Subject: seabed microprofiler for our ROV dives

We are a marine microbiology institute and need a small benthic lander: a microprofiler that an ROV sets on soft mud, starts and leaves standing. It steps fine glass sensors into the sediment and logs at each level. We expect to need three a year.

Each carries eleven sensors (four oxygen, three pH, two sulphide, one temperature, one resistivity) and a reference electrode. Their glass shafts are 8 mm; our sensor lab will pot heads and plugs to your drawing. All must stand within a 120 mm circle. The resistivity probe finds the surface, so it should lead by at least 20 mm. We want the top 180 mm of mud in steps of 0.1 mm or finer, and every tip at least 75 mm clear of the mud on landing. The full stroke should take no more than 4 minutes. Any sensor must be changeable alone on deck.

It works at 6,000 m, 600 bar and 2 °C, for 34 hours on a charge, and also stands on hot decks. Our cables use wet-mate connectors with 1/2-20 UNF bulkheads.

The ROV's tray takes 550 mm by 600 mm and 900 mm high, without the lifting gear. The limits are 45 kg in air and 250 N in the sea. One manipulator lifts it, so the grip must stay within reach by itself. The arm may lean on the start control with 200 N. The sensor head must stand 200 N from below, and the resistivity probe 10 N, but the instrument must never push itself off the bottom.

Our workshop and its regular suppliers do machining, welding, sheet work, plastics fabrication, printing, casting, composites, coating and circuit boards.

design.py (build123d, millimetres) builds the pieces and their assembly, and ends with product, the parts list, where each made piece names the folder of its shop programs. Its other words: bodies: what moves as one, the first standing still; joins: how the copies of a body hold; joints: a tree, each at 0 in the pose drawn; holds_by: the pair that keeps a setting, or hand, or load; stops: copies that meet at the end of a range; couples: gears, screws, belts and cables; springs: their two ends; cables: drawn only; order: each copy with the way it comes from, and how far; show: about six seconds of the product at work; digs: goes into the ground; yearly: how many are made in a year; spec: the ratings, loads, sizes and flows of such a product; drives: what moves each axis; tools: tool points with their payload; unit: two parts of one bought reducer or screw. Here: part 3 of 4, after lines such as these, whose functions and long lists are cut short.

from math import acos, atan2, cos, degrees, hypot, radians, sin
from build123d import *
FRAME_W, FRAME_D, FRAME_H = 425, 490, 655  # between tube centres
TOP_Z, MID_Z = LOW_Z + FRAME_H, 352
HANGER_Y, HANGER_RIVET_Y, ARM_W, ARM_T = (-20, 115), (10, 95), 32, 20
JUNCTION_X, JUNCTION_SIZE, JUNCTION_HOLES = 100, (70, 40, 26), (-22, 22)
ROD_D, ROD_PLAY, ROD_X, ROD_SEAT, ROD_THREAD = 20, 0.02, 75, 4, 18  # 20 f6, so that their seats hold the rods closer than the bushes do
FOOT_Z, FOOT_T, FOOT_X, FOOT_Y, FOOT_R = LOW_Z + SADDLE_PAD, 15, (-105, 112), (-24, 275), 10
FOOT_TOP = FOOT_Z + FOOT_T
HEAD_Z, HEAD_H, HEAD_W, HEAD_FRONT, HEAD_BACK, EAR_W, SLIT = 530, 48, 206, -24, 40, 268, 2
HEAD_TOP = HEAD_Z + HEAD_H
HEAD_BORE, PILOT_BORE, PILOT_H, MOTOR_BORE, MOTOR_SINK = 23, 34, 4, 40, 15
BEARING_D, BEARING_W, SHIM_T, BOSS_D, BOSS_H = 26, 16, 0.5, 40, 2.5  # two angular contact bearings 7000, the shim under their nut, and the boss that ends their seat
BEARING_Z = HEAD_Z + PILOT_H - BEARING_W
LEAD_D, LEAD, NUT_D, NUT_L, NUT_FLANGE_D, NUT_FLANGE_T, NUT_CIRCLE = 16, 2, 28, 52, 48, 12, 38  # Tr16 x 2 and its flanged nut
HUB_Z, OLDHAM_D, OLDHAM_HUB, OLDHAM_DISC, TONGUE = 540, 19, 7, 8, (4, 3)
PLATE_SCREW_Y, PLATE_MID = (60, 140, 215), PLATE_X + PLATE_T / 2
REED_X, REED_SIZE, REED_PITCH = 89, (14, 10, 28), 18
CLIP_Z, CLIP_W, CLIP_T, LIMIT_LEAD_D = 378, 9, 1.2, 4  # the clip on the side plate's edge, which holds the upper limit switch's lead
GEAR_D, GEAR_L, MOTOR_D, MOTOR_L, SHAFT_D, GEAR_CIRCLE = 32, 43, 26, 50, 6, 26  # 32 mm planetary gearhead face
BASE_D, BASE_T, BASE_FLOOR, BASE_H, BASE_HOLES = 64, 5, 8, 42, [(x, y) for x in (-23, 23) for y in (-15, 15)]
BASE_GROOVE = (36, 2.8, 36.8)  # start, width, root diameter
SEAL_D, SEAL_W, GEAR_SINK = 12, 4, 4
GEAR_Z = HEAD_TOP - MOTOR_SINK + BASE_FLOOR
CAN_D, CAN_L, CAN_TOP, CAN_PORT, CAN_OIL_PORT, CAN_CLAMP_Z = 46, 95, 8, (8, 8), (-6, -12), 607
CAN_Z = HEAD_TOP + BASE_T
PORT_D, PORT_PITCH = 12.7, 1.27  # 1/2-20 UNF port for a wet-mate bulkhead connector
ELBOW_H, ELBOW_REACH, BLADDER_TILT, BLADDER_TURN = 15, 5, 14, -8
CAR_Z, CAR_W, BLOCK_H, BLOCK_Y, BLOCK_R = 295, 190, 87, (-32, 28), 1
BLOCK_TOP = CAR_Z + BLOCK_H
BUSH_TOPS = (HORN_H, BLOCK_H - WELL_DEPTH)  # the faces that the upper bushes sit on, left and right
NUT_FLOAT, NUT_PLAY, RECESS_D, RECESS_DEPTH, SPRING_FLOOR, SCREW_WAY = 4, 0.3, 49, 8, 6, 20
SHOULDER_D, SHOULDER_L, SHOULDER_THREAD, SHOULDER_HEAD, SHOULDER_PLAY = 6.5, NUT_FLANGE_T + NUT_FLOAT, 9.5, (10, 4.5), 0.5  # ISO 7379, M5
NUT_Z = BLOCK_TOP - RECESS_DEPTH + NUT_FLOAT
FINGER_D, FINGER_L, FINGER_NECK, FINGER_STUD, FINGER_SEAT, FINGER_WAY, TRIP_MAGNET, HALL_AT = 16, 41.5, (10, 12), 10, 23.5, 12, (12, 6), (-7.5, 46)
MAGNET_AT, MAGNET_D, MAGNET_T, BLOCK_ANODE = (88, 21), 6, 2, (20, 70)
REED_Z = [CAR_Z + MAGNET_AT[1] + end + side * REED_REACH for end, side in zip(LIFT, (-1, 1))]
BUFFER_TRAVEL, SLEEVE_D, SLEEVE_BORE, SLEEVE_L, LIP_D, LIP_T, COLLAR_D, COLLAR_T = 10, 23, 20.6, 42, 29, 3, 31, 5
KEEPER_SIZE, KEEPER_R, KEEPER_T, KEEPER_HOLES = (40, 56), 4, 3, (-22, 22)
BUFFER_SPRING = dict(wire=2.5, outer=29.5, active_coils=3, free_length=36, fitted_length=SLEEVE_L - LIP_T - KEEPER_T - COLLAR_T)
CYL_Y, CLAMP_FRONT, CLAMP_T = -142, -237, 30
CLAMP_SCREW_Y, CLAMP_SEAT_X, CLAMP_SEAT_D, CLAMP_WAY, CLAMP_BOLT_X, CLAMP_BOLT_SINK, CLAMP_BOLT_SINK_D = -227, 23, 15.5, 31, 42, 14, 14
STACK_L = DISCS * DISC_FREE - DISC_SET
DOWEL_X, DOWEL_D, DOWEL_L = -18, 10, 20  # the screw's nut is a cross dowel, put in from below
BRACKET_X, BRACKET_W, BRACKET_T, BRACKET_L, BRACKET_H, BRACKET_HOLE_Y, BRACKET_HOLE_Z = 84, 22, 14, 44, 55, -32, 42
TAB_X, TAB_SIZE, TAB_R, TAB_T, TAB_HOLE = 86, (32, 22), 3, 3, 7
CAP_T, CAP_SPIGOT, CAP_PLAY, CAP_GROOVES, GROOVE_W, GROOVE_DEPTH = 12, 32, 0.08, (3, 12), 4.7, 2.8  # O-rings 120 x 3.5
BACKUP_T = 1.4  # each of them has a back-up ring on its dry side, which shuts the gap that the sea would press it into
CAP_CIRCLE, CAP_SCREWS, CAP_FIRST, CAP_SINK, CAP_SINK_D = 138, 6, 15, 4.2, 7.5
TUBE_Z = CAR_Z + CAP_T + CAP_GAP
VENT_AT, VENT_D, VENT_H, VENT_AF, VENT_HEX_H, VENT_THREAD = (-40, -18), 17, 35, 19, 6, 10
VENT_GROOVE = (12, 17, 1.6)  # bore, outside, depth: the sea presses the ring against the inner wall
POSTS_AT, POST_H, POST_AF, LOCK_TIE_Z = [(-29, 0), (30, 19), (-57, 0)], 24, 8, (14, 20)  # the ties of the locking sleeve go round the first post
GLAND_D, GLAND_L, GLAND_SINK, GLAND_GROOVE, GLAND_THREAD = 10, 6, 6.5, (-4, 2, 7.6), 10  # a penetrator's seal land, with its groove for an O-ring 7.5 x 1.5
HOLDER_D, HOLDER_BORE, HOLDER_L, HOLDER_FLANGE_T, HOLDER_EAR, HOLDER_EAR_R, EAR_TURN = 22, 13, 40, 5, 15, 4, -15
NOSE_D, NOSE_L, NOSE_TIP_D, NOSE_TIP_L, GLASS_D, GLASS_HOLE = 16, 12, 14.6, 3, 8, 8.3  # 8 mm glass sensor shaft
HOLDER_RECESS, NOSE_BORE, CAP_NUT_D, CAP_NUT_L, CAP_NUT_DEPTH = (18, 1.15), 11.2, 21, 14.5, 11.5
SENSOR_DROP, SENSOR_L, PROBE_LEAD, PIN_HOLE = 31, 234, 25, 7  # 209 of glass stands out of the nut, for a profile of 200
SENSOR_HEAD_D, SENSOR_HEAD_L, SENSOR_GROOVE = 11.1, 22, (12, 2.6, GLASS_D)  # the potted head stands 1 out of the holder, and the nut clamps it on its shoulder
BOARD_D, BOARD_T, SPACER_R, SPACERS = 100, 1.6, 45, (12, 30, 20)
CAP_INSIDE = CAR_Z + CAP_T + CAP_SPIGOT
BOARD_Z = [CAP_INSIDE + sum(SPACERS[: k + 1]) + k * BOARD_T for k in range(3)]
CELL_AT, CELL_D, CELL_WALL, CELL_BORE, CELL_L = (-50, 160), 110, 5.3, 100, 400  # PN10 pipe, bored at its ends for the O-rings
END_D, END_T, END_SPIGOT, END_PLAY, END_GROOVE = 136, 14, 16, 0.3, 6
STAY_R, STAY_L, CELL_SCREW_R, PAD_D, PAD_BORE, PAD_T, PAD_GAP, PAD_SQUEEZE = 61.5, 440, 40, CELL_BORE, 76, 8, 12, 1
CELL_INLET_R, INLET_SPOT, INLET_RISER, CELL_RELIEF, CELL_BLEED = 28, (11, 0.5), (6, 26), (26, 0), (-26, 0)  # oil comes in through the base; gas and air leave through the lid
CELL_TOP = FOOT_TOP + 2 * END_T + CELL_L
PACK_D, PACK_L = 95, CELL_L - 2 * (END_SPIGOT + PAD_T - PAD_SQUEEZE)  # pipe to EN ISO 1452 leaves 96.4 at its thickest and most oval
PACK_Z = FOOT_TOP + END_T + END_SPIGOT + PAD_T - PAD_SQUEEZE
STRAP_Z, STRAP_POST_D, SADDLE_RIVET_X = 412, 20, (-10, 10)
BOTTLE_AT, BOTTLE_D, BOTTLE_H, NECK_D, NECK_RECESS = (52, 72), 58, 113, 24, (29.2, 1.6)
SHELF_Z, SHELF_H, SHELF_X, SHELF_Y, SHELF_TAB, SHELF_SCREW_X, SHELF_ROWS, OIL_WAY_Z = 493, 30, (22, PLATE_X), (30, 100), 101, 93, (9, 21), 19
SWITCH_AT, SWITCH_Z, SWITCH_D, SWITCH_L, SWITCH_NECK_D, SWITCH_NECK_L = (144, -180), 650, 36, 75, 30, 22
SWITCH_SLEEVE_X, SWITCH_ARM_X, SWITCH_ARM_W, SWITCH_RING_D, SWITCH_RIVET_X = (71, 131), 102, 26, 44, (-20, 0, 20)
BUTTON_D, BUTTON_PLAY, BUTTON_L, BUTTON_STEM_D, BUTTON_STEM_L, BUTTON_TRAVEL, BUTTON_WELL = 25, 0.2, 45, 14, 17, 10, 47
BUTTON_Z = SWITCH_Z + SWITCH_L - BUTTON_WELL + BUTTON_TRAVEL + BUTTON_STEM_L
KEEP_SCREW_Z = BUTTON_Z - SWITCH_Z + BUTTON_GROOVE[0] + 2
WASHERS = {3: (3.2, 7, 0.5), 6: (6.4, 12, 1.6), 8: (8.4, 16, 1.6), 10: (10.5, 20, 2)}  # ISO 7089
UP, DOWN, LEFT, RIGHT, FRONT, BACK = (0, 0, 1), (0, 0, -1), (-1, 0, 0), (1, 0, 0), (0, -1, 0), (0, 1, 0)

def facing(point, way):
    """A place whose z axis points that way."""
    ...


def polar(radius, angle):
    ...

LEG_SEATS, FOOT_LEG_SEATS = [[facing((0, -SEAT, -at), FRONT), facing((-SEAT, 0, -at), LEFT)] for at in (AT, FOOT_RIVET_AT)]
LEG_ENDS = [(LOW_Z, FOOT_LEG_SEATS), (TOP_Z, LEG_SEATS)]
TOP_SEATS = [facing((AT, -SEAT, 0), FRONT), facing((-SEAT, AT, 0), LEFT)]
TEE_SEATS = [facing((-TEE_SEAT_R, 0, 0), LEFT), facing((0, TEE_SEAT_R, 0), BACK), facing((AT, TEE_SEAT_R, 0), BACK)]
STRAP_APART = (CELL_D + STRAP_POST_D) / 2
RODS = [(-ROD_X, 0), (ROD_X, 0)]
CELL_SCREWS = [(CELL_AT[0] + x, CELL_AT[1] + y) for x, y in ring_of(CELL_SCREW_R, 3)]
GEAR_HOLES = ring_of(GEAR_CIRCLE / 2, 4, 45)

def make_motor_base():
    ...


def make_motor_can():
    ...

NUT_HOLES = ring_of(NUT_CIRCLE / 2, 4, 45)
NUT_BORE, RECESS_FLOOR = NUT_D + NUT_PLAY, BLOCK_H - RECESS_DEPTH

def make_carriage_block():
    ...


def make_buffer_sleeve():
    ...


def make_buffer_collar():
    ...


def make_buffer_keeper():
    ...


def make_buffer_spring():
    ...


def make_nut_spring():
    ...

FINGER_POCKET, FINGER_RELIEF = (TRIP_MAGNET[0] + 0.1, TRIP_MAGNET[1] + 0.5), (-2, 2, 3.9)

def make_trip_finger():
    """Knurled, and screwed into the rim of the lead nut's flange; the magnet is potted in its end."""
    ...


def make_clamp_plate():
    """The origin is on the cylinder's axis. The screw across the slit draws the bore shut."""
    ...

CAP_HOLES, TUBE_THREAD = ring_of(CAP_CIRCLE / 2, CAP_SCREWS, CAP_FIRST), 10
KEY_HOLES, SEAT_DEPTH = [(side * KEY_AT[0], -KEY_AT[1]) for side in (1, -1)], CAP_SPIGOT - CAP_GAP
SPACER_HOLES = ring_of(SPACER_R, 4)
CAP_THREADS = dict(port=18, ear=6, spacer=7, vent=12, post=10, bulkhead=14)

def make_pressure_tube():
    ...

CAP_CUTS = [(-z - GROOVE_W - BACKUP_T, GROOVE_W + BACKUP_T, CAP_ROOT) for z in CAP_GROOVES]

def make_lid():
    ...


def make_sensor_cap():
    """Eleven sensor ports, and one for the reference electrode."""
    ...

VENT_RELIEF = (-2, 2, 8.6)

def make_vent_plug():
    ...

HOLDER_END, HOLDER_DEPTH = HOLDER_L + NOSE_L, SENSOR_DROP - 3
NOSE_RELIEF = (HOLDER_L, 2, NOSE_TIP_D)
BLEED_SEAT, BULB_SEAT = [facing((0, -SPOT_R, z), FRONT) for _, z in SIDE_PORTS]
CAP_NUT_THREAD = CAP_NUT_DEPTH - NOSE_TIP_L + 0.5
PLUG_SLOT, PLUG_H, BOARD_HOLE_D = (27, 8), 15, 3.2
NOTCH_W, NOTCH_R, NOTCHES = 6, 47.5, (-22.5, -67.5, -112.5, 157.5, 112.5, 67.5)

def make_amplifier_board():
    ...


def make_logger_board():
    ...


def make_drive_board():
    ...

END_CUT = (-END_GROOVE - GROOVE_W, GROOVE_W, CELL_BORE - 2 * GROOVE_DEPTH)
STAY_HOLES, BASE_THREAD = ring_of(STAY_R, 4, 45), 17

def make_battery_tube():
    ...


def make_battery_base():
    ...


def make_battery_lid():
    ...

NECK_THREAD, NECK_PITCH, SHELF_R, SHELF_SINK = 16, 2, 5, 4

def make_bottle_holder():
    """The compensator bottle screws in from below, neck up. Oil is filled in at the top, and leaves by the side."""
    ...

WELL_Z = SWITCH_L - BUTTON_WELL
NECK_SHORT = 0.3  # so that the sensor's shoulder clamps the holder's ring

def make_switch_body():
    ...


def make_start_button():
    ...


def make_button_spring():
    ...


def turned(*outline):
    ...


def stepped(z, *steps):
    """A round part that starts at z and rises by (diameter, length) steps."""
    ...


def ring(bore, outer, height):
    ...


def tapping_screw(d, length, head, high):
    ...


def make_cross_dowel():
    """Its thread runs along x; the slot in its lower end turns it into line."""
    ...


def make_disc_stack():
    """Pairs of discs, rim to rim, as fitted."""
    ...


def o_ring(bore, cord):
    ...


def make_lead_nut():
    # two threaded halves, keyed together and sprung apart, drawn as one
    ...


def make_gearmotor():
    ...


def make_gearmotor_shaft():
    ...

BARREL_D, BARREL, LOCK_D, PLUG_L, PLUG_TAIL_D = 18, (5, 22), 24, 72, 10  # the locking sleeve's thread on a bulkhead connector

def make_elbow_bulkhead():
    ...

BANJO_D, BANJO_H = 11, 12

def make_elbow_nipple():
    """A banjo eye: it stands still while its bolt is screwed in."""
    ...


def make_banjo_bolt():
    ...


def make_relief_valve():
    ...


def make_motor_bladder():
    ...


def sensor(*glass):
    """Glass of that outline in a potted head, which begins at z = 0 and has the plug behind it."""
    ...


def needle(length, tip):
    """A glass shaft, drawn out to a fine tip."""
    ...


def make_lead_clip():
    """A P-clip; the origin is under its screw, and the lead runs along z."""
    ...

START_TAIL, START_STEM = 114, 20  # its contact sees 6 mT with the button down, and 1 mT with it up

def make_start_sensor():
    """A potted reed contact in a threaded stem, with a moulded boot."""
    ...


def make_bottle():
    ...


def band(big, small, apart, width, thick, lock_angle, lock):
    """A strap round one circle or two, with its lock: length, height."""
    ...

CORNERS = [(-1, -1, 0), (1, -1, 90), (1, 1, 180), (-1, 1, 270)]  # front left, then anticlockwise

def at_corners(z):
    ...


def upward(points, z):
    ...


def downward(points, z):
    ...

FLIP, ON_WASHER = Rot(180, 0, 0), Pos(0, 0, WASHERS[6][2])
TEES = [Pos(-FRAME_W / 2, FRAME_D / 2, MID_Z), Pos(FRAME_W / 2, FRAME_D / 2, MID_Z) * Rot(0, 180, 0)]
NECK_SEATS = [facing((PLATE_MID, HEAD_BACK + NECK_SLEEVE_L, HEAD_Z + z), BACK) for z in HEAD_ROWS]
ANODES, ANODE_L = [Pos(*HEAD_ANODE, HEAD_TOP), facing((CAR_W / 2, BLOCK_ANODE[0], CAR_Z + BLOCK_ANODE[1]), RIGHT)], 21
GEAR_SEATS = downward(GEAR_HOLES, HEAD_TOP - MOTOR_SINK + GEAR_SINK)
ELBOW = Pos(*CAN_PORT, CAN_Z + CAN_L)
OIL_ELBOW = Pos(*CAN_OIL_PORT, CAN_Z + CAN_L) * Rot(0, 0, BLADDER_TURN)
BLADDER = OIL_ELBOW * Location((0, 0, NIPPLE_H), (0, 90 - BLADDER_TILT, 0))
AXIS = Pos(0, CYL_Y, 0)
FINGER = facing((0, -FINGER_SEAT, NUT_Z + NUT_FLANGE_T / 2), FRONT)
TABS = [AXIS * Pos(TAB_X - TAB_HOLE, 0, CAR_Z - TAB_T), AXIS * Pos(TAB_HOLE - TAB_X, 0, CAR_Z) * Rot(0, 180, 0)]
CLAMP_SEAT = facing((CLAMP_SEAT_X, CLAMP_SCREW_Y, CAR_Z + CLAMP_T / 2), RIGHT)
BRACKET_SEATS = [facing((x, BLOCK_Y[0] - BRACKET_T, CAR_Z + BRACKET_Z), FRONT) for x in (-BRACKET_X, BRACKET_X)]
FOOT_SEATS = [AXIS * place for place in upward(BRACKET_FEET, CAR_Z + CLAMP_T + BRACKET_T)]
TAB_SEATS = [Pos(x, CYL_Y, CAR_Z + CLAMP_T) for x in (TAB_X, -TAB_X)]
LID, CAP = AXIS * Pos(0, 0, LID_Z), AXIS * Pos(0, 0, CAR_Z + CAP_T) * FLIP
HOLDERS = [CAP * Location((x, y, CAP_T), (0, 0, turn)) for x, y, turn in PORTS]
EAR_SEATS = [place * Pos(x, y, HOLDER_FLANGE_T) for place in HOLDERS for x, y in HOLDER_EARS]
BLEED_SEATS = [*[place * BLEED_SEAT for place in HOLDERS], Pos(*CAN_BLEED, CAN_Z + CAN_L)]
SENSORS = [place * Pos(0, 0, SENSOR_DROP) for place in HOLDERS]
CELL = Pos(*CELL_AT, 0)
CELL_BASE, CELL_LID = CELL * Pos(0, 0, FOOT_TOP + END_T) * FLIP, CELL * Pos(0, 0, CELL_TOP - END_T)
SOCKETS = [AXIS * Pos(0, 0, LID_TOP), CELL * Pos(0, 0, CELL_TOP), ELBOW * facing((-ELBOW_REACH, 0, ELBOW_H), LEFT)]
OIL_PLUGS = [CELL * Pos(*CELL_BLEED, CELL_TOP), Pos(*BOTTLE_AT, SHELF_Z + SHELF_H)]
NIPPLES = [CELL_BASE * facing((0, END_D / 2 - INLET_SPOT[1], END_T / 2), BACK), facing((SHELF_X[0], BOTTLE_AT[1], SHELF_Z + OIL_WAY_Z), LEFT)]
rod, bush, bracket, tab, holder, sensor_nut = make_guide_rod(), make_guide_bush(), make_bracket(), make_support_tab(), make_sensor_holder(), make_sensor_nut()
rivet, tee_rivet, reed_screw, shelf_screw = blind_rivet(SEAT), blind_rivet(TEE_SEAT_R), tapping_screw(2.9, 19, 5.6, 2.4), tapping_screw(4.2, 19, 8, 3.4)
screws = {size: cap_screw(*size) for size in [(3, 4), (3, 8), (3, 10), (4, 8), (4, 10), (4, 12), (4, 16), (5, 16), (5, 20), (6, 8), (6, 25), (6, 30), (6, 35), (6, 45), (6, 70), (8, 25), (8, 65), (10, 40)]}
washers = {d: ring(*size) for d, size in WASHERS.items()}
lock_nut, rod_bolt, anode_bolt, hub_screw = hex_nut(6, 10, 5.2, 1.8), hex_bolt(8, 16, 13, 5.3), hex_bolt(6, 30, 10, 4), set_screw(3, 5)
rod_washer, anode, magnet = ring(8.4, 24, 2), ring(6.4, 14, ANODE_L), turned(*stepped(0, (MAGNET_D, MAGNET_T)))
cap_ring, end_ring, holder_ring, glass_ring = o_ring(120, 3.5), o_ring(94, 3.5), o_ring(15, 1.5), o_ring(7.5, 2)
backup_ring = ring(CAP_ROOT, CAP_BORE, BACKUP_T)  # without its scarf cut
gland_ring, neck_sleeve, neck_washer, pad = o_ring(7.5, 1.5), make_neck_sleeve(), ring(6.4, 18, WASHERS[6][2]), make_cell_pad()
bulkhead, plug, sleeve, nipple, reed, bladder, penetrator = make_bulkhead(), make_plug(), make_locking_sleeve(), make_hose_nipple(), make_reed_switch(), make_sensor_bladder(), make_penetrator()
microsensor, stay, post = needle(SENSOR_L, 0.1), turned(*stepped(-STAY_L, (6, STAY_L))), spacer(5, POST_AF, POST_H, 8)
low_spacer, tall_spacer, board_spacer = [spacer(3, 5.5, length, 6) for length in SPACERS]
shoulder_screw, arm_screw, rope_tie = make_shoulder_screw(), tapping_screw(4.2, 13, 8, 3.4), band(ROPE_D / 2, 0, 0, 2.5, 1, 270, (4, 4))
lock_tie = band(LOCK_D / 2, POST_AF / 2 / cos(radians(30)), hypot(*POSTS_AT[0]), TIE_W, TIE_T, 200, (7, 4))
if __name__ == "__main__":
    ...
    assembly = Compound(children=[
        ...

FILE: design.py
        *[place * neck_washer for place in NECK_SEATS],  # Neck washer
        *[place * ON_WASHER * screws[6, 35] for place in NECK_SEATS],  # Neck screw
        *[Pos(REED_X, HEAD_BACK - REED_SIZE[1] / 2, z) * reed for z in REED_Z],  # Limit switch
        *[facing((REED_X, HEAD_BACK - REED_SIZE[1] + 3, z + dz), FRONT) * reed_screw for z in REED_Z for dz in (-REED_PITCH / 2, REED_PITCH / 2)],  # Limit screw
        Location((PLATE_MID, HEAD_BACK, CLIP_Z)) * make_lead_clip(),  # Lead clip-1
        facing((PLATE_MID, HEAD_BACK - 2 * CLIP_T, CLIP_Z), FRONT) * tapping_screw(2.9, 13, 5.6, 2.4),  # Clip screw-1
        *[place * anode for place in ANODES],  # Anode
        *[place * Pos(0, 0, ANODE_L) * anode_bolt for place in ANODES],  # Anode bolt

        Location((0, 0, HEAD_TOP)) * make_motor_base(),  # Motor base-1
        *[place * screws[4, 12] for place in upward(BASE_HOLES, CAN_Z)],  # Base screw
        Location((0, 0, HEAD_TOP - MOTOR_SINK)) * ring(SHAFT_D, SEAL_D, SEAL_W),  # Shaft seal-1
        Location((0, 0, GEAR_Z)) * make_gearmotor(),  # Gearmotor-1
        Location((0, 0, GEAR_Z)) * make_gearmotor_shaft(),  # Gearmotor shaft-1
        *[place * washers[3] for place in GEAR_SEATS],  # Sealing washer
        *[place * Pos(0, 0, WASHERS[3][2]) * screws[3, 8] for place in GEAR_SEATS],  # Gearhead screw
        Location((0, 0, HEAD_TOP + BASE_GROOVE[0] + BASE_GROOVE[1] / 2)) * o_ring(36.5, 2),  # Can ring-1
        Location((0, 0, CAN_Z)) * make_motor_can(),  # Motor can-1
        Location((0, 0, CAN_CLAMP_Z)) * band(CAN_D / 2, 0, 0, 12, 0.8, 180, (18, 10)),  # Can clamp-1
        ELBOW * make_elbow_bulkhead(),  # Elbow bulkhead-1
        OIL_ELBOW * make_elbow_nipple(),  # Elbow nipple-1
        OIL_ELBOW * Pos(0, 0, BANJO_H) * make_banjo_bolt(),  # Banjo bolt-1
        BLADDER * make_motor_bladder(),  # Motor bladder-1
        BLADDER * Pos(0, 0, 9) * band(4.35, 0, 0, 2.5, 1, 90, (4, 3)),  # Bladder tie-1
        *[place * bulkhead for place in SOCKETS[:2]],  # Bulkhead
        *[place * plug for place in SOCKETS],  # Plug
        *[place * sleeve for place in SOCKETS],  # Locking sleeve
        SOCKETS[2] * Pos(0, 0, PLUG_L - 2) * band(PLUG_TAIL_D / 2, 0, 0, 2.5, 1, 90, (4, 3)),  # Plug tie-1

        Location((0, 0, CAR_Z)) * make_carriage_block(),  # Carriage block-1
        *[place * bush for place in downward(RODS, CAR_Z) + [Pos(*at, CAR_Z + top) for at, top in zip(RODS, BUSH_TOPS)]],  # Guide bush
        Location((0, 0, CAR_Z + SPRING_FLOOR)) * make_nut_spring(),  # Nut spring-1
        Location((0, 0, NUT_Z)) * make_lead_nut(),  # Lead nut-1
        *[place * shoulder_screw for place in upward(NUT_HOLES, CAR_Z + RECESS_FLOOR)],  # Nut screw
        FINGER * make_trip_finger(),  # Trip finger-1
        FINGER * Pos(0, 0, FINGER_L - FINGER_POCKET[1]) * turned(*stepped(0, TRIP_MAGNET)),  # Trip magnet-1
        facing((MAGNET_AT[0], BLOCK_Y[1], CAR_Z + MAGNET_AT[1]), FRONT) * magnet,  # Magnet-1
        Location((*SWITCH_AT, BUTTON_Z - BUTTON_STEM_L)) * magnet,  # Magnet-2
        Location((ROD_X, 0, BLOCK_TOP - LIP_T)) * make_buffer_sleeve(),  # Buffer sleeve-1
        Location((ROD_X, 0, BLOCK_TOP)) * make_buffer_keeper(),  # Buffer keeper-1
        Location((ROD_X, 0, BLOCK_TOP + KEEPER_T)) * make_buffer_spring(),  # Buffer spring-1
        Location((ROD_X, 0, BLOCK_TOP + KEEPER_T + BUFFER_SPRING["fitted_length"])) * make_buffer_collar(),  # Buffer collar-1
        *[Pos(ROD_X, y, BLOCK_TOP + KEEPER_T) * screws[4, 10] for y in KEEPER_HOLES],  # Keeper screw
        Location((0, CYL_Y, CAR_Z)) * make_clamp_plate(),  # Clamp plate-1
        *[facing((x, BLOCK_Y[1] - CLAMP_BOLT_SINK, CAR_Z + CLAMP_T / 2), BACK) * screws[8, 65] for x in (-CLAMP_BOLT_X, CLAMP_BOLT_X)],  # Plate bolt
        CLAMP_SEAT * washers[6],  # Clamp washer-1
        CLAMP_SEAT * ON_WASHER * make_disc_stack(),  # Clamp discs-1
        CLAMP_SEAT * ON_WASHER * Pos(0, 0, STACK_L) * screws[6, 70],  # Clamp screw-1
        Location((DOWEL_X, CLAMP_SCREW_Y, CAR_Z + CLAMP_T / 2)) * make_cross_dowel(),  # Clamp nut-1
        *[Location(Plane((x, BLOCK_Y[0], CAR_Z + CLAMP_T), BACK, RIGHT)) * bracket for x in (-BRACKET_X, BRACKET_X)],  # Bracket

        *[place * washers[6] for place in BRACKET_SEATS + FOOT_SEATS],  # Bracket washer
        *[place * ON_WASHER * screws[6, 25] for place in BRACKET_SEATS],  # Bracket screw
        *[place * ON_WASHER * screws[6, 30] for place in FOOT_SEATS],  # Bracket foot screw
        *[place * tab for place in TABS],  # Support tab
        *[place * washers[6] for place in TAB_SEATS],  # Tab washer
        *[place * ON_WASHER * screws[6, 45] for place in TAB_SEATS],  # Tab screw
        *[facing((x, CYL_Y, CAR_Z - TAB_T), DOWN) * lock_nut for x in (TAB_X, -TAB_X)],  # Tab nut
        *[CAP * place * screws[4, 10] for place in upward(KEY_HOLES, CAP_T + TAB_T)],  # Clocking screw

        AXIS * Pos(0, 0, TUBE_Z) * make_pressure_tube(),  # Pressure tube-1
        CAP * make_sensor_cap(),  # Sensor cap-1
        LID * make_lid(),  # Lid-1
        *[end * Pos(0, 0, z + BACKUP_T + GROOVE_W / 2) * cap_ring for end in (CAP, LID) for z, _, _ in CAP_CUTS],  # Cap ring
        *[end * Pos(0, 0, z) * backup_ring for end in (CAP, LID) for z, _, _ in CAP_CUTS],  # Back-up ring
        *[end * place * screws[4, 16] for end in (CAP, LID) for place in upward(CAP_HOLES, CAP_T - CAP_SINK)],  # Cap screw
        LID * Pos(*VENT_AT, CAP_T) * make_vent_plug(),  # Vent plug-1
        LID * Pos(*VENT_AT, CAP_T - VENT_GROOVE[2] / 2) * o_ring(VENT_GROOVE[0], 2),  # Vent ring-1
        *[LID * place * post for place in upward(POSTS_AT, CAP_T)],  # Tie post
        *[LID * Location((0, 0, CAP_T + z), (0, 0, degrees(atan2(POSTS_AT[0][1], POSTS_AT[0][0])))) * lock_tie for z in LOCK_TIE_Z],  # Lock tie
        LID * facing((0, -36, -CAP_SPIGOT), DOWN) * turned(*stepped(0, (28, 10))),  # Desiccant-1
        *[AXIS * place * low_spacer for place in upward(SPACER_HOLES, CAP_INSIDE)],  # Low spacer
        *[AXIS * place * tall_spacer for place in upward(SPACER_HOLES, BOARD_Z[0] + BOARD_T)],  # Tall spacer
        *[AXIS * place * board_spacer for place in upward(SPACER_HOLES, BOARD_Z[1] + BOARD_T)],  # Board spacer
        *[AXIS * place * screws[3, 8] for place in upward(SPACER_HOLES, BOARD_Z[2] + BOARD_T)],  # Board screw
        AXIS * Pos(0, 0, BOARD_Z[0]) * make_amplifier_board(),  # Amplifier board-1
        AXIS * Pos(0, 0, BOARD_Z[1]) * make_logger_board(),  # Logger board-1
        AXIS * Pos(0, 0, BOARD_Z[2]) * make_drive_board(),  # Drive board-1
        *[place * penetrator for place in HOLDERS],  # Penetrator
        *[place * Pos(0, 0, GLAND_GROOVE[0] + GLAND_GROOVE[1] / 2) * gland_ring for place in HOLDERS],  # Penetrator ring
        *[place * holder for place in HOLDERS],  # Sensor holder
        *[place * Pos(0, 0, HOLDER_RECESS[1] / 2) * holder_ring for place in HOLDERS],  # Holder ring
        *[place * washers[3] for place in EAR_SEATS],  # Holder washer
        *[place * Pos(0, 0, WASHERS[3][2]) * screws[3, 10] for place in EAR_SEATS],  # Holder screw
        *[place * BULB_SEAT * bladder for place in HOLDERS],  # Sensor bladder
        *[place * washers[3] for place in BLEED_SEATS],  # Bleed washer
        *[place * Pos(0, 0, WASHERS[3][2]) * screws[3, 4] for place in BLEED_SEATS],  # Bleed screw
        *[place * Pos(0, 0, SENSOR_GROOVE[0] + SENSOR_GROOVE[1] / 2) * glass_ring for place in SENSORS],  # Glass ring
        *[place * Pos(0, 0, SENSOR_HEAD_L - CAP_NUT_DEPTH) * sensor_nut for place in SENSORS],  # Sensor nut
        *[place * microsensor for place in SENSORS[:4]],  # Oxygen sensor
        *[place * microsensor for place in SENSORS[4:6]],  # Sulphide sensor
        *[place * microsensor for place in SENSORS[6:9]],  # pH sensor
        SENSORS[9] * needle(SENSOR_L, 0.8),  # Temperature probe-1
        SENSORS[10] * needle(SENSOR_L + PROBE_LEAD, 0.8),  # Surface probe-1
        SENSORS[11] * sensor((GLASS_D / 2, 62)),  # Reference electrode-1

        CELL_BASE * make_battery_base(),  # Battery base-1
        CELL * Pos(0, 0, FOOT_TOP + END_T) * make_battery_tube(),  # Battery tube-1
        CELL_LID * make_battery_lid(),  # Battery lid-1
        *[end * Pos(0, 0, END_CUT[0] + GROOVE_W / 2) * end_ring for end in (CELL_BASE, CELL_LID)],  # Battery ring
        CELL * Pos(0, 0, PACK_Z) * turned(*stepped(0, (PACK_D, PACK_L))),  # Cell pack-1
        *[CELL * Pos(0, 0, z) * pad for z in (PACK_Z - PAD_T + PAD_SQUEEZE / 2, PACK_Z + PACK_L - PAD_SQUEEZE / 2)],  # Cell pad
        CELL * Pos(*CELL_RELIEF, CELL_TOP) * make_relief_valve(),  # Relief valve-1
        *[place * washers[6] for place in OIL_PLUGS],  # Oil plug washer
        *[place * ON_WASHER * screws[6, 8] for place in OIL_PLUGS],  # Oil plug
        *[CELL * place * stay for place in upward(STAY_HOLES, FOOT_TOP + 1 + STAY_L)],  # Tie rod
        *[CELL * place * washers[6] for place in upward(STAY_HOLES, CELL_TOP)],  # Tie rod washer
        *[CELL * place * lock_nut for place in upward(STAY_HOLES, CELL_TOP + WASHERS[6][2])],  # Tie rod nut
        *[place * screws[6, 30] for place in downward(CELL_SCREWS, FOOT_Z)],  # Battery screw
        CELL * Location((0, 0, STRAP_Z), (0, 0, 90)) * band(CELL_D / 2, STRAP_POST_D / 2, STRAP_APART, 12, 0.8, 200, (18, 10)),  # Battery strap-1
        Location((0, 0, SHELF_Z)) * make_bottle_holder(),  # Bottle holder-1
        *[facing((SHELF_SCREW_X, SHELF_Y[0] + SHELF_SINK, SHELF_Z + z), FRONT) * shelf_screw for z in SHELF_ROWS],  # Shelf screw
        facing((*BOTTLE_AT, SHELF_Z), DOWN) * make_bottle(),  # Compensator bottle-1
        Location((*BOTTLE_AT, SHELF_Z + NECK_RECESS[1] / 2)) * o_ring(24, 2),  # Bottle ring-1
        *[place * nipple for place in NIPPLES],  # Hose nipple

        Location((*SWITCH_AT, SWITCH_Z)) * make_switch_body(),  # Switch body-1
        Location((*SWITCH_AT, BUTTON_Z)) * make_start_button(),  # Start button-1
        Location((*SWITCH_AT, SWITCH_Z + WELL_Z)) * make_button_spring(),  # Button spring-1
        facing((SWITCH_AT[0], SWITCH_AT[1] + SWITCH_D / 2, SWITCH_Z + KEEP_SCREW_Z), BACK) * screws[4, 8],  # Button screw-1
        Location((*SWITCH_AT, SWITCH_Z)) * make_start_sensor(),  # Start sensor-1
    ])


# ================================================================ product
def made(name, material, finish, **more):
    return {name: {"folder": name.lower().replace(" ", "_"), "material": material, "finish": finish, **more}}


def bought(what, *names, **more):
    return {name: {"bought": what, **more} for name in names}


def thread(male, d, pitch, z0, z1, at=(0, 0)):
    return {"male": male, "d": d, "pitch": pitch, "from": [*at, z0], "to": [*at, z1]}


def each(name, first, last=None, step=1):
    """Copies 1 to first, or first to last."""
    return [f"{name}-{k}" for k in (range(first, last + 1, step) if last else range(1, first + 1))]


def put(copies, way=None, travel=30, **more):
    step = {"put": [copies] if isinstance(copies, str) else copies, **more}
    return {**step, "from": list(way), "travel": travel} if way else step


def group(name, *steps):
    return {"group": name, "steps": list(steps)}


def way_of(place):
    return [round(v, 4) for v in Plane(place).z_dir]


def rivet_in(copies, places, travel=25):
    """One step for each rivet, along its own axis."""
    return [put(copy, way_of(place), travel) for copy, place in zip(copies, places)]


def cable(d, finish, body, *points, start=None, end=None):
    """A smooth run through points; a point may be (body, point), and then those after it lie on that body."""
    bodies, spots = [], []
    for point in points:
        if isinstance(point[0], str):
            body, point = point
        bodies.append(body)
        spots.append(Vector(*point))
    legs = [(b - a).normalized() for a, b in zip(spots, spots[1:])]
    ways = [Vector(start or legs[0]), *[a + b for a, b in zip(legs, legs[1:])], Vector(end or legs[-1])]
    return {"d": d, "finish": finish, "through": [[name, [round(v, 2) for v in spot], [round(v, 3) for v in way.normalized()]] for name, spot, way in zip(bodies, spots, ways)]}


def spot(place, x=0, y=0, z=0):
    return tuple((place * Pos(x, y, z)).position)


def slack(place, radius, z0, z1, turns=2, first=0):
    """Points along a coil of spare lead."""
    return [spot(place, *polar(radius, first + 90 * k), z0 + (z1 - z0) * k / (4 * turns)) for k in range(4 * turns + 1)]


def arch(a, b, rise):
    """Points of a lead that stands up at a and at b, and bows over between them, by half a circle at most."""
    a, b = Vector(a), Vector(b)
    rise = min(rise, (b - a).length / 2)
    return [tuple(a + (b - a) * (1 - cos(radians(turn))) / 2 + Vector(0, 0, rise * sin(radians(turn)))) for turn in range(0, 181, 45)]


def sensor_lead(d, finish, port, notch, aside, socket, rise):
    """From a penetrator, through the cap and a notch of the amplifier board, and down into its socket. aside: its place in the notch."""
    top, way = BOARD_Z[0] + BOARD_T, AXIS * Rot(0, 0, NOTCHES[notch]) * Pos(NOTCH_R + aside[0], aside[1], 0)
    mouth, under = Vector(spot(port, z=CAR_Z - CAP_INSIDE)), Vector(spot(way, z=BOARD_Z[0]))
    run = Vector(under.X - mouth.X, under.Y - mouth.Y)
    across = [tuple((mouth + under) / 2 + run.normalized() * side * (run.length - SPACERS[0]) / 2) for side in (-1, 1)] if run.length > 2 * SPACERS[0] else []
    return cable(d, finish, "carriage", spot(port, z=-GLAND_L - GLAND_THREAD), tuple(mouth - (0, 0, 4)), tuple(mouth), *across, tuple(under), spot(way, z=top + 2),
                 *arch(spot(way, z=top + PLUG_H), spot(AXIS, *socket, top + PLUG_H), rise), spot(AXIS, *socket, top), start=UP, end=DOWN)


def hitch(corner, z, first, turn):
    """A turn of rope round an upright."""
    x, y = CORNERS[corner][0] * FRAME_W / 2, CORNERS[corner][1] * FRAME_D / 2
    return [(x + polar(20, first + turn * k)[0], y + polar(20, first + turn * k)[1], z + dz) for k, dz in enumerate((2, -3, -6, -7, -6, -3, 2))]


A4, BLACK, YELLOW, RUBBER, ROPE = "stainless steel", "#17191b plastic", "#e3d42c plastic", "black rubber", "#1d2022 plastic"
POM, ALU, INOX = "acetal (POM)", "aluminium 6061-T6", "stainless steel 316"
GLASS_FIBRE = "PA6-GF30"
TITANIUM = "titanium grade 5"  # Ti-6Al-4V
NBR = dict(material="rubber NBR", finish=RUBBER)
SENSOR_COPIES = [*each("Oxygen sensor", 4), *each("Sulphide sensor", 2), *each("pH sensor", 3), "Temperature probe-1", "Surface probe-1", "Reference electrode-1"]
GEARMOTOR = "DC motor 24 V 11 W 0.57 A with planetary gearhead 111:1, 1.3 N m, and magnetic encoder"
SCREW_SET = "lead screw Tr16x2 in 316 with machined ends and flanged anti-backlash nut: two polymer halves, each with 0.3 of play, sprung apart by 120 N"
THRUST_PAIR = "matched pair of angular contact ball bearings 7000, back to back, preloaded, 10 x 26 x 16, 2 kN axial"
PLUG_HEAD = "8 mm shaft, potted 11 mm head with a coaxial three-pole plug"
WET_MATE = "wet-mate connector 300 V 5 A, 600 bar"

pieces = {}
for name in ("Front upright", "Rear upright", "Cross rail", "Switch rail", "Foot rail", "Battery rail", "Side rail", "Hanger rail"):
    pieces |= made(name, GLASS_FIBRE, YELLOW)
for name in ("Top corner", "Bottom corner", "Rail tee", "Left hanger", "Right hanger", "Foot saddle", "Battery saddle", "Switch holder"):
    pieces |= made(name, "PA12", BLACK)
for name in ("Clamp plate", "Bracket", "Battery lid", "Guide bush", "Foot bush"):
    pieces |= made(name, POM, BLACK)
for name in ("Guide rod", "Bearing flange", "Motor base", "Buffer collar", "Buffer keeper", "Support tab", "Neck sleeve"):
    pieces |= made(name, INOX, A4)
for name in ("Pressure tube", "Sensor cap"):
    pieces |= made(name, TITANIUM, "titanium")
for name in ("Amplifier board", "Logger board", "Drive board"):
    pieces |= made(name, "FR4", "green plastic")
for name in ("Buffer spring", "Button spring", "Nut spring"):
    pieces |= made(name, "stainless steel 304", A4)
pieces |= {
    **made("Crossbar", ALU, "#e8eaea paint"),
    **made("Crosshead", ALU, "aluminium"),
    **made("Carriage block", ALU, "#202325 anodised"),
    **made("Foot plate", ALU, "#202325 anodised"),
    **made("Side plate", "HDPE", "#d5dad6 plastic"),
    **made("Bottle holder", POM, "#d5dad6 plastic"),
    **made("Motor can", POM, "#7a1a1c plastic"),
    **made("Buffer sleeve", "phosphor bronze", "bronze"),
    **made("Switch body", INOX, A4, threads=[thread(False, 12, 1, NECK_SHORT, WELL_Z)]),
    **made("Start button", "phosphor bronze", "nickel"),
    **made("Sensor holder", "acrylic", "clear", threads=[thread(True, NOSE_D, 1, HOLDER_END - NOSE_TIP_L, HOLDER_L + NOSE_RELIEF[1])]),
    **made("Sensor nut", POM, BLACK, threads=[thread(False, NOSE_D, 1, 0, CAP_NUT_THREAD)]),
    **made("Lid", TITANIUM, "titanium", threads=[thread(False, 10, 1, CAP_T, CAP_T - CAP_THREADS["vent"], VENT_AT)]),
    **made("Vent plug", TITANIUM, "titanium", threads=[thread(True, 10, 1, VENT_RELIEF[0], -VENT_THREAD)]),
    **made("Battery base", POM, BLACK, threads=[thread(False, 6, 1, 0, END_T, at) for at in STAY_HOLES]),
    **made("Battery tube", "PVC", "#24282b plastic"),
    **made("Cell pad", "rubber NBR", RUBBER),
    **made("Trip finger", INOX, A4, threads=[thread(True, 5, 0.8, FINGER_RELIEF[0], -FINGER_STUD)]),
    **bought("blind rivet ISO 15983, 4 x 12", "Low rail rivet", "Top rail rivet", "Upright rivet", "Hanger rivet", "Saddle rivet", "Switch rivet", material=INOX, finish=A4, set=True),
    **bought("blind rivet ISO 15983, 4 x 10", "Tee rivet", material=INOX, finish=A4, set=True),
    # screws and nuts are A4; those in metal threads without a nylon insert or an O-ring are set with threadlocker
    **bought("TAPPING 4.2x19", "Shelf screw", finish=A4),
    **bought("TAPPING 4.2x13", "Arm screw", finish=A4),
    **bought("TAPPING 2.9x19", "Limit screw", finish=A4),
    **bought("TAPPING 2.9x13", "Clip screw", finish=A4),
    **bought("ISO4762 M3x4", "Bleed screw", finish=A4),
    **bought("ISO4762 M3x8", "Board screw", "Gearhead screw", finish=A4),
    **bought("ISO4762 M3x10", "Holder screw", finish=A4),
    **bought("ISO4762 M4x10", "Keeper screw", "Clocking screw", finish=A4),
    **bought("ISO4762 M4x12", "Base screw", finish=A4),
    **bought("ISO4762 M4x16", "Cap screw", finish=A4),
    **bought("ISO4762 M5x16", "Flange screw", finish=A4),
    **bought("ISO4762 M5x20", "Junction screw", finish=A4),
    **bought("ISO4762 M6x8", "Oil plug", finish=A4),
    **bought("ISO4762 M6x25", "Bracket screw", finish=A4),
    **bought("ISO4762 M6x30", "Pinch screw", "Plate screw", "Bracket foot screw", "Battery screw", finish=A4),
    **bought("ISO4762 M6x35", "Crossbar screw", "Neck screw", finish=A4),
    **bought("ISO4762 M6x45", "Tab screw", finish=A4),
    **bought("ISO4762 M6x70", "Saddle screw", "Clamp screw", finish=A4),
    **bought("ISO4762 M8x25", "Rod screw", finish=A4),
    **bought("ISO4762 M8x65", "Plate bolt", finish=A4),
    **bought("ISO4762 M10x40", "Pivot screw", finish=A4),
    **bought("ISO4017 M6x30", "Anode bolt", finish=A4),
    **bought("ISO4017 M8x16", "Rod bolt", finish=A4),
    **bought("ISO4026 M3x5", "Hub screw", finish=A4),
    **bought("ISO4762 M4x8", "Button screw", finish=A4),
    **bought("ISO7040 M6", "Crossbar nut", "Saddle nut", "Tab nut", "Tie rod nut", finish=A4),
    **bought("shoulder screw ISO 7379, 6.5 x 16, M5", "Nut screw", material=INOX, finish=A4, grams=8, threads=[thread(True, 5, 0.8, 0, -SHOULDER_THREAD)]),
    **bought("cross dowel nut M6, 10 x 20", "Clamp nut", material=INOX, finish=A4, grams=10, threads=[{"male": False, "d": 6, "pitch": 1, "from": [DOWEL_D / 2, 0, 0], "to": [-DOWEL_D / 2, 0, 0]}]),
    **bought("stack of 20 disc springs 15 x 6.2 x 0.7 in series, free length 22, 380 N at 18", "Clamp discs", material=INOX, finish=A4, grams=16),
    **bought("ISO4035 M10x1", "Bearing nut", finish=A4),
    **bought("ISO7089 M6", "Crossbar washer", "Saddle washer", "Tie rod washer", "Clamp washer", "Bracket washer", "Tab washer", finish=A4),
    **bought("ISO7089 M3", "Holder washer", finish=A4),
    **bought("shim washer 10 x 14 x 0.5", "Bearing shim", material=INOX, finish=A4),
    **bought("ISO7089 M10", "Pivot washer", finish=A4),
    **bought("large washer ISO 7093, 8.4 x 24 x 2", "Rod washer", material=INOX, finish=A4),
    **bought("large washer ISO 7093, 6.4 x 18 x 1.6", "Neck washer", material=INOX, finish=A4),
    **bought("NYLON M3", "Sealing washer", "Bleed washer"),
    **bought("NYLON M6", "Oil plug washer"),
    **bought(f"ROD M6x{STAY_L}", "Tie rod", finish=A4),
    **bought(THRUST_PAIR, "Bearing outer ring", finish=A4, grams=28),  # the seawater grade, with ceramic balls
    **bought(THRUST_PAIR, "Bearing inner ring", finish=A4, grams=11),
    **bought("MAGNET 6x2", "Magnet"),  # epoxy-coated, and potted in its pocket
    **bought("MAGNET 12x6", "Trip magnet"),  # likewise; grade N42
    **bought("ORING 120x3.5", "Cap ring", **NBR),
    **bought("back-up ring 120.4 x 126 x 1.4, glass-filled PTFE, scarf-cut", "Back-up ring", material="PTFE", finish="white plastic", flexible=True),  # it is sprung open at its cut to pass over the spigot
    **bought("ORING 94x3.5", "Battery ring", **NBR),
    **bought("ORING 36.5x2", "Can ring", **NBR),
    **bought("ORING 24x2", "Bottle ring", **NBR),
    **bought("ORING 15x1.5", "Holder ring", **NBR),
    **bought("ORING 12x2", "Vent ring", **NBR),
    **bought("ORING 7.5x2", "Glass ring", **NBR),
    **bought("ORING 7.5x1.5", "Penetrator ring", **NBR),
    **bought("rotary shaft lip seal 6 x 12 x 4", "Shaft seal", grams=1, **NBR),
    **bought(GEARMOTOR, "Gearmotor", finish="black paint", grams=320, threads=[thread(False, 3, 0.5, 0, 6, at) for at in GEAR_HOLES]),
    **bought(GEARMOTOR, "Gearmotor shaft", finish=A4, grams=8),
    **bought(SCREW_SET, "Lead screw", material=INOX, finish=A4, grams=640, threads=[thread(True, 10, 1, HUB_Z, BEARING_Z + BEARING_W - 1)]),
    **bought(SCREW_SET, "Lead nut", material=POM, finish="#d9d2a8 plastic", grams=60,
             threads=[{"male": False, "d": 5, "pitch": 0.8, "from": [0, -FINGER_SEAT, NUT_FLANGE_T / 2], "to": [0, FINGER_STUD + 2 - FINGER_SEAT, NUT_FLANGE_T / 2]}]),
    **bought("Oldham coupling hub 19 mm, 8 mm bore", "Screw hub", material=INOX, finish=A4, grams=14, threads=[{"male": False, "d": 3, "pitch": 0.5, "from": [0, OLDHAM_D / 2, OLDHAM_HUB / 2], "to": [0, 4, OLDHAM_HUB / 2]}]),
    **bought("Oldham coupling hub 19 mm, 6 mm bore", "Motor hub", material=INOX, finish=A4, grams=15, threads=[{"male": False, "d": 3, "pitch": 0.5, "from": [0, OLDHAM_D / 2, OLDHAM_HUB / 2], "to": [0, 3, OLDHAM_HUB / 2]}]),
    **bought("Oldham coupling disc 19 mm, 1.7 N m", "Coupling disc", material=POM, finish=BLACK, grams=3),
    **bought("hose clamp 32-50 x 12", "Can clamp", material=INOX, finish=A4, grams=22),
    **bought("hose clamp 110-130 x 12", "Battery strap", material=INOX, finish=A4, grams=42, flexible=True),
    **bought(f"{WET_MATE}: bulkhead 1/2-20 with its O-ring", "Bulkhead", finish="titanium", grams=40, threads=[thread(True, PORT_D, PORT_PITCH, 0, -12), thread(True, BARREL_D, 1.5, BARREL[1], BARREL[0])]),
    **bought(f"{WET_MATE}: right-angle bulkhead 1/2-20 with its O-ring", "Elbow bulkhead", finish=RUBBER, grams=50,
             threads=[thread(True, PORT_D, PORT_PITCH, 0, 1 - CAN_TOP), {"male": True, "d": BARREL_D, "pitch": 1.5, "from": [-ELBOW_REACH - BARREL[1], 0, ELBOW_H], "to": [-ELBOW_REACH - BARREL[0], 0, ELBOW_H]}]),
    **bought(f"{WET_MATE}: keyed inline plug", "Plug", finish="#2b2e31 plastic", grams=25),
    **bought("locking sleeve for a wet-mate connector", "Locking sleeve", material=POM, finish="#e0262a plastic", grams=20, threads=[thread(False, BARREL_D, 1.5, BARREL[0], BARREL[1])]),
    **bought(f"{WET_MATE}: keyed two-pin rubber plug", "Switch plug", material="rubber CR", finish=RUBBER, grams=6),
    **bought(f"{WET_MATE}: keyed three-pin dummy plug", "Deck plug", material="rubber CR", finish=RUBBER, grams=6),
    **bought("moulded harness junction, 600 bar, with three two-pin sockets, a three-pin socket and two M5 inserts", "Junction", finish=BLACK, grams=110, threads=[thread(False, 5, 0.8, 0, -10, (x, 0)) for x in JUNCTION_HOLES]),
    **bought("glass-sealed penetrator M8 with a coaxial three-pole socket, 600 bar", "Penetrator", finish="titanium", grams=13, threads=[thread(True, 8, 1.25, -GLAND_L, -GLAND_L - GLAND_THREAD)]),
    **bought("potted reed switch with lead, normally closed, opens at 3 mT, 30 V 0.25 A", "Limit switch", finish="#b9bfbc plastic", grams=8),
    **bought("potted reed sensor M12x1 with moulded boot and lead, normally open, closes at 3 mT, 30 V 0.25 A", "Start sensor", finish="#1d2022 plastic", grams=120, threads=[thread(True, 12, 1, START_STEM, 0)]),
    **bought("pressure-tolerant lithium cell pack 25.9 V 15 Ah with protection board, thermistor and 5 A fuse", "Cell pack", finish="#2a56a8 plastic", grams=3900),
    **bought("soft bottle 250 ml with M24x2 neck", "Compensator bottle", material="LDPE", finish="#e4eaea plastic", grams=26, threads=[thread(True, NECK_D, NECK_PITCH, 0, -12)]),
    **bought("relief valve M10x1 with its O-ring, opens at 0.3 bar", "Relief valve", material=INOX, finish=A4, grams=25, threads=[thread(True, 10, 1, 0, -9)]),
    **bought("silicone bulb 20 ml", "Motor bladder", material="silicone", finish="#e4eaea plastic", grams=7),
    **bought("rubber compensation bulb 0.45 ml on an M5 stem with a hexagon and a sealing lip", "Sensor bladder", material="rubber NBR", finish="#77765a plastic", grams=1, threads=[thread(True, 5, 0.8, 0, -3.5)]),  # the holder's 1.7 ml of oil shrink by 0.12 ml
    **bought("barbed banjo eye M6 with its two sealing rings", "Elbow nipple", material=INOX, finish=A4, grams=7),
    **bought("banjo bolt M6 x 19 with a hexagon socket", "Banjo bolt", material=INOX, finish=A4, grams=6, threads=[thread(True, 6, 1, 1 - BANJO_H, -BANJO_H - 7)]),
    **bought("push-in fitting M6 for 6 mm hose, with its sealing ring", "Hose nipple", material=INOX, finish=A4, grams=5, threads=[thread(True, 6, 1, 0, -7)]),
    **bought("zinc anode sleeve 14 x 21", "Anode", material="zinc", finish="zinc", grams=18),
    **bought("silica gel canister 28 x 10", "Desiccant", finish="white plastic", grams=6),
    **bought("hexagon pillar M5 x 24, male-female", "Tie post", material=INOX, finish=A4, grams=10, threads=[thread(True, 5, 0.8, 0, -8)]),
    **bought(f"glass oxygen microelectrode, 10 um tip, {PLUG_HEAD}", "Oxygen sensor", material="glass", finish="clear", grams=10),
    **bought(f"glass sulphide microelectrode, black-coated, 30 um tip, {PLUG_HEAD}", "Sulphide sensor", material="glass", finish="black paint", grams=10),
    **bought(f"glass pH microelectrode, 25 um tip, {PLUG_HEAD}", "pH sensor", material="glass", finish="clear", grams=10),
    **bought(f"Pt1000 needle probe, {PLUG_HEAD}", "Temperature probe", material="glass", finish="clear", grams=10),
    **bought(f"resistivity needle probe, 0.8 mm platinised tip, {PLUG_HEAD}", "Surface probe", material="glass", finish="clear", grams=11),
    **bought(f"silver chloride reference electrode, {PLUG_HEAD}", "Reference electrode", material="glass", finish="clear", grams=7),
    **bought("cable tie 4.8 x 200", "Cable tie", "White tie", "Lock tie", material="PA6", finish="white plastic", grams=1),
    **bought("cable tie 2.5 x 100", "Bladder tie", "Plug tie", material="PA6", finish="white plastic"),
    **bought("P-clip for 4 mm cable", "Lead clip", material="PA6", finish=BLACK),
    **bought("cable tie 4.8 x 160", "Black tie", "Lead tie", material="PA6", finish=BLACK, grams=1),
    **bought("cable tie 2.5 x 100, black", "Rope tie", material="PA6", finish=BLACK),
    **bought("knot in the 8 mm polyester bridle rope", "Bridle knot", material="fabric", finish="#1d2022 plastic", grams=30),
    **bought("syntactic ball float 80 mm with two rope bores, 0.6 g/cm3, for 6000 m", "Bridle float", finish="#e8741c plastic", grams=155),
}
for name, length, grams in zip(("Low spacer", "Tall spacer", "Board spacer"), SPACERS, (2.5, 6.5, 4)):
    pieces |= bought(f"hexagon pillar M3 x {length}, male-female", name, material="brass C360", finish="brass", grams=grams, threads=[thread(True, 3, 0.5, 0, -6), thread(False, 3, 0.5, length, length - 8)])

CARRIAGE = [
    "Carriage block-1", *each("Guide bush", 4), "Nut spring-1", *each("Nut screw", 4), "Magnet-1", "Anode-2", "Anode bolt-2", "Buffer keeper-1", "Buffer spring-1", *each("Keeper screw", 2),
    "Clamp plate-1", *each("Plate bolt", 2), "Clamp screw-1", "Clamp washer-1", "Clamp discs-1", "Clamp nut-1", *each("Bracket washer", 4), *each("Tie post", 3),
    *[copy for name in ("Bracket", "Bracket screw", "Bracket foot screw", "Support tab", "Tab screw", "Tab washer", "Tab nut", "Clocking screw", "Lock tie") for copy in each(name, 2)],
    "Pressure tube-1", "Sensor cap-1", "Lid-1", *each("Cap ring", 4), *each("Back-up ring", 4), *each("Cap screw", 12), "Vent plug-1", "Vent ring-1", "Desiccant-1", "Bulkhead-1", "Plug-1", "Locking sleeve-1",
    *each("Low spacer", 4), *each("Tall spacer", 4), *each("Board spacer", 4), *each("Board screw", 4), "Amplifier board-1", "Logger board-1", "Drive board-1", *each("Holder screw", 24), *each("Holder washer", 24), *SENSOR_COPIES,
    *[copy for name in ("Penetrator", "Penetrator ring", "Sensor holder", "Holder ring", "Sensor bladder", "Bleed washer", "Bleed screw", "Glass ring", "Sensor nut") for copy in each(name, 12)],
]

TOP_RIVETS = [corner * seat for corner in at_corners(TOP_Z) for seat in TOP_SEATS]
LEG_RIVETS = [corner * seat for z, seats in LEG_ENDS for seat in seats for corner in at_corners(z)]
LOW_RING, TOP_RING = ["Cross rail-1", "Side rail-2", "Foot rail-1", "Side rail-1"], ["Switch rail-1", "Hanger rail-2", "Cross rail-2", "Hanger rail-1"]
UPRIGHTS = [*each("Front upright", 2), *each("Rear upright", 2)]
# the socket and the tube that each blind rivet is upset in
RIVETED = {
    "Low rail rivet": [(corner, LOW_RING[k - side]) for k, corner in enumerate(each("Bottom corner", 4)) for side in (0, 1)],
    "Top rail rivet": [(corner, TOP_RING[k - side]) for k, corner in enumerate(each("Top corner", 4)) for side in (0, 1)],
    "Upright rivet": [pair for name in ("Bottom corner", "Top corner") for _ in LEG_SEATS for pair in zip(each(name, 4), UPRIGHTS)],
    "Tee rivet": [(tee, tube) for tee, post in zip(each("Rail tee", 2), UPRIGHTS[:1:-1]) for tube in (post, post, "Battery rail-1")],
    "Hanger rivet": [pair for pair in (("Left hanger-1", "Hanger rail-1"), ("Right hanger-1", "Hanger rail-2")) for _ in HANGER_RIVET_Y],
    "Saddle rivet": [("Battery saddle-1", "Battery rail-1")] * len(SADDLE_RIVET_X),
    "Switch rivet": [("Switch holder-1", "Switch rail-1")] * len(SWITCH_RIVET_X),
}
ORDER = [
    # the bottom ring
    put("Foot rail-1"), put("Foot saddle-1", LEFT, 160), put("Foot saddle-2", RIGHT, 180), put("Bottom corner-4", LEFT, 70), put("Bottom corner-3", RIGHT, 70), put(each("Side rail", 2), FRONT, 70),
    group("bottom front", put("Cross rail-1"), put("Bottom corner-1", LEFT, 70), put("Bottom corner-2", RIGHT, 70)), put("@bottom front", FRONT, 70), put(each("Low rail rivet", 8), UP),
    # the slide
    group("carriage",
          put("Carriage block-1"), put(each("Guide bush", 2), DOWN), put(each("Guide bush", 3, 4), UP, 50), put("Magnet-1", BACK), put("Nut spring-1", UP, 90), put("Lead nut-1", UP, 70),
          put(each("Nut screw", 4), UP), group("finger", put("Trip finger-1"), put("Trip magnet-1", FRONT)), put("@finger", FRONT),
          group("buffer", put("Buffer sleeve-1"), put("Buffer keeper-1", UP, 45), put("Buffer spring-1", UP, 45), put("Buffer collar-1", UP)), put("@buffer", UP), put(each("Keeper screw", 2), UP),
          put("Anode-2", RIGHT), put("Anode bolt-2", RIGHT, 40), put("Clamp plate-1", FRONT), put(each("Plate bolt", 2), BACK, 90),
          put(each("Bracket", 2), UP, 60), put(each("Bracket washer", 3, 4), UP), put(each("Bracket foot screw", 2), UP, 40), put(each("Bracket washer", 2), FRONT), put(each("Bracket screw", 2), FRONT),
          put(each("Support tab", 2), DOWN), put(each("Tab washer", 2), UP), put(each("Tab screw", 2), UP, 50), put(each("Tab nut", 2), DOWN), put("Lead screw-1", UP, 340)),
    group("motor",
          put("Motor base-1"), put("Shaft seal-1", DOWN), put(["Gearmotor-1", "Gearmotor shaft-1"], UP, 75), put(each("Sealing washer", 4), DOWN), put(each("Gearhead screw", 4), DOWN),
          put("Motor hub-1", DOWN), put("Hub screw-2", RIGHT), put("Can ring-1", UP, 60)),
    group("can", put("Motor can-1"), put("Elbow bulkhead-1", UP), put("Elbow nipple-1", UP), put("Banjo bolt-1", UP), put("Motor bladder-1", way_of(BLADDER))),
    group("slide",
          put("Foot plate-1"), put("Foot bush-1", UP), put(each("Guide rod", 2), UP), put(each("Rod screw", 2), DOWN), put("@carriage", UP, 530),
          group("bearing", put("Bearing flange-1"), put(["Bearing outer ring-1", "Bearing inner ring-1"], UP)), put("@bearing", UP, 70),
          put("Bearing shim-1", UP, 50), put("Bearing nut-1", UP, 50), put("Screw hub-1", UP, 50), put("Hub screw-1", BACK), put("Coupling disc-1", UP, 40),
          put("Crosshead-1", UP, 60), put(each("Flange screw", 4), DOWN), put(each("Rod washer", 2), UP), put(each("Rod bolt", 2), UP), put(each("Pinch screw", 4), FRONT, 40),
          group("side", put("Side plate-1"), put(each("Limit switch", 2), FRONT), put(each("Limit screw", 4), FRONT), put("Lead clip-1", FRONT), put("Clip screw-1", FRONT),
                put("Bottle holder-1", FRONT, 80), put(each("Shelf screw", 2), FRONT), put("Hose nipple-2", LEFT), put("Bottle ring-1", DOWN), put("Compensator bottle-1", DOWN)),
          put("@side", BACK, 280), put(each("Plate screw", 3), DOWN, 40), put(each("Neck sleeve", 2), BACK), put(each("Neck washer", 2), BACK), put(each("Neck screw", 2), BACK, 40),
          put("Anode-1", UP), put("Anode bolt-1", UP, 40), put("@motor", UP, 40), put(each("Base screw", 4), UP), put("Can clamp-1", UP, 70), put("@can", UP, 90),
          put("Bleed washer-13", UP), put("Bleed screw-13", UP)),  # the can is filled through its banjo until oil leaves by the bleed hole
    # the uprights
    group("rear", put("Battery rail-1"), put("Battery saddle-1", LEFT, 180), put("Rail tee-1", LEFT, 70), put("Rail tee-2", RIGHT, 70), put(each("Rear upright", 2), UP, 430),
          *rivet_in(each("Tee rivet", 6), [place * seat for place in TEES for seat in TEE_SEATS]), put(each("Saddle rivet", 2), BACK)),
    put("@rear", UP, 110), put(each("Front upright", 2), UP, 110),

    # the slide is screwed to the top ring on the bench, and lowered with it, so that the hangers carry it from the start
    group("top front", put("Switch rail-1"), put("Switch holder-1", RIGHT, 130), put(each("Switch rivet", 3), BACK), put("Top corner-1", LEFT, 70), put("Top corner-2", RIGHT, 70)),
    group("top",
          put("Cross rail-2"), put("Top corner-4", LEFT, 70), put("Top corner-3", RIGHT, 70), put(each("Hanger rail", 2), FRONT, 70), put(["Left hanger-1", "Right hanger-1"], FRONT, 350), put("@top front", FRONT, 70),
          *rivet_in(each("Top rail rivet", 8), TOP_RIVETS), put(each("Hanger rivet", 2), LEFT), put(each("Hanger rivet", 3, 4), RIGHT), put(each("Arm screw", 2), FRONT)),
    group("hung slide", put("@slide"), put("@top", UP, 170), put(each("Pivot washer", 2), FRONT), put(each("Pivot screw", 2), FRONT, 50)),
    put("@hung slide", path=[[0, 0, 70], [0, -70, 0], [0, 0, 560]]), *rivet_in(each("Upright rivet", 16), LEG_RIVETS),
    put(each("Saddle screw", 2), UP, 80), put(each("Saddle washer", 2), DOWN), put(each("Saddle nut", 2), DOWN),
    # the battery: oil is pumped in at the bottle's holder, and rises from the base until it leaves by the plug hole in the lid
    group("battery",
          put("Battery base-1"), put("Hose nipple-1", FRONT), put("Battery ring-1", UP), put("Battery tube-1", UP),
          group("pack", put("Cell pack-1"), put("Cell pad-1", DOWN), put("Cell pad-2", UP)), put("@pack", UP, 400), put(each("Tie rod", 4), UP),
          group("battery lid", put("Battery lid-1"), put("Battery ring-2", DOWN), put("Bulkhead-2", UP), put("Relief valve-1", UP)), put("@battery lid", UP, 50),
          put(each("Tie rod washer", 4), UP), put(each("Tie rod nut", 4), UP)),
    put("@battery", LEFT, 260), put(each("Battery screw", 3), DOWN, 40), put("Battery strap-1", in_place="opened"), put(each("Oil plug washer", 2), UP), put(each("Oil plug", 2), UP),
    # the cylinder. The sensor leads are plugged in from above before the logger board goes on. Each bulb is filled and tightened on its loose holder; both stay on when a sensor is changed
    group("cylinder",
          put("Sensor cap-1"), put(each("Cap ring", 2), UP, 45), put(each("Back-up ring", 2), in_place="opened"),
          *[step for k in range(1, 13) for step in (group(f"penetrator {k}", put(f"Penetrator-{k}"), put(f"Penetrator ring-{k}", UP)), put(f"@penetrator {k}", DOWN))],
          put(each("Low spacer", 4), UP), put("Amplifier board-1", UP), put(each("Tall spacer", 4), UP), put("Logger board-1", UP),
          put(each("Board spacer", 4), UP), put("Drive board-1", UP), put(each("Board screw", 4), UP), put("Pressure tube-1", UP, 130), put(each("Cap screw", 6), DOWN),
          group("lid", put("Lid-1"), put(each("Cap ring", 3, 4), DOWN, 45), put(each("Back-up ring", 3, 4), in_place="opened"),
                put("Desiccant-1", DOWN), put("Bulkhead-1", UP), put(each("Tie post", 3), UP)), put("@lid", UP, 50),
          put(each("Cap screw", 7, 12), UP), put("Vent ring-1", UP), put("Vent plug-1", UP),
          *[step for k, place in enumerate(HOLDERS, 1) for step in (
              group(f"holder {k}", put(f"Sensor holder-{k}"), put(f"Holder ring-{k}", UP), put(f"Sensor bladder-{k}", way_of(place * BULB_SEAT), 15)), put(f"@holder {k}", DOWN, 60),
              put(each("Holder washer", 2 * k - 1, 2 * k), DOWN, 15), put(each("Holder screw", 2 * k - 1, 2 * k), DOWN, 15))]),
    put("@cylinder", UP, 520), put(each("Clocking screw", 2), DOWN),
    put("Clamp nut-1", DOWN), put("Clamp washer-1", RIGHT, 80), put("Clamp discs-1", RIGHT, 80), put("Clamp screw-1", RIGHT, 130),
    group("crossbar", put("Crossbar-1"), put("Junction-1", DOWN), put(each("Junction screw", 2), UP)),
    put("@crossbar", UP, 70), put(each("Crossbar screw", 4), UP, 40), put(each("Crossbar washer", 4), DOWN), put(each("Crossbar nut", 4), DOWN),
    # the start switch
    group("switch", put("Switch body-1"), put("Button spring-1", UP, 55), group("button", put("Start button-1"), put("Magnet-2", DOWN)), put("@button", UP, 50), put("Button screw-1", BACK)),
    put("@switch", UP, 80), put("Start sensor-1", DOWN),
    # the sensors, last of all and the inner ones first; any one can be changed alone. Each goes up in the box spanner, and its nut draws the plug home.
    # Its holder is filled by a cannula through the bleed hole, which a straight key reaches between the outer holders
    *[step for k, copy in reversed(list(enumerate(SENSOR_COPIES, 1))) for step in (
        group(f"sensor {k}", put(copy), put(f"Glass ring-{k}", UP, 40), put(f"Sensor nut-{k}", DOWN, 260)), put(f"@sensor {k}", DOWN, 45),
        *[put(f"{name}-{k}", way_of(BLEED_SEATS[k - 1]), 45) for name in ("Bleed washer", "Bleed screw")])],
    put(each("Plug", 2), UP), put(each("Locking sleeve", 2), UP, 75), put("Plug-3", LEFT), put("Locking sleeve-3", LEFT, 75), put("Switch plug-1", FRONT, 15), put(each("Switch plug", 2, 3), BACK, 15), put("Deck plug-1", DOWN, 15),
    put([*each("Cable tie", 3), *each("White tie", 2), *each("Black tie", 4), "Lock tie-1", *each("Lead tie", 2), "Bladder tie-1", "Plug tie-1"], in_place="tied"), put("Lock tie-2", in_place="tied"),
    put("Bridle float-1", in_place="threaded"), put(["Bridle knot-1", *each("Rope tie", 2)], in_place="tied"),
]
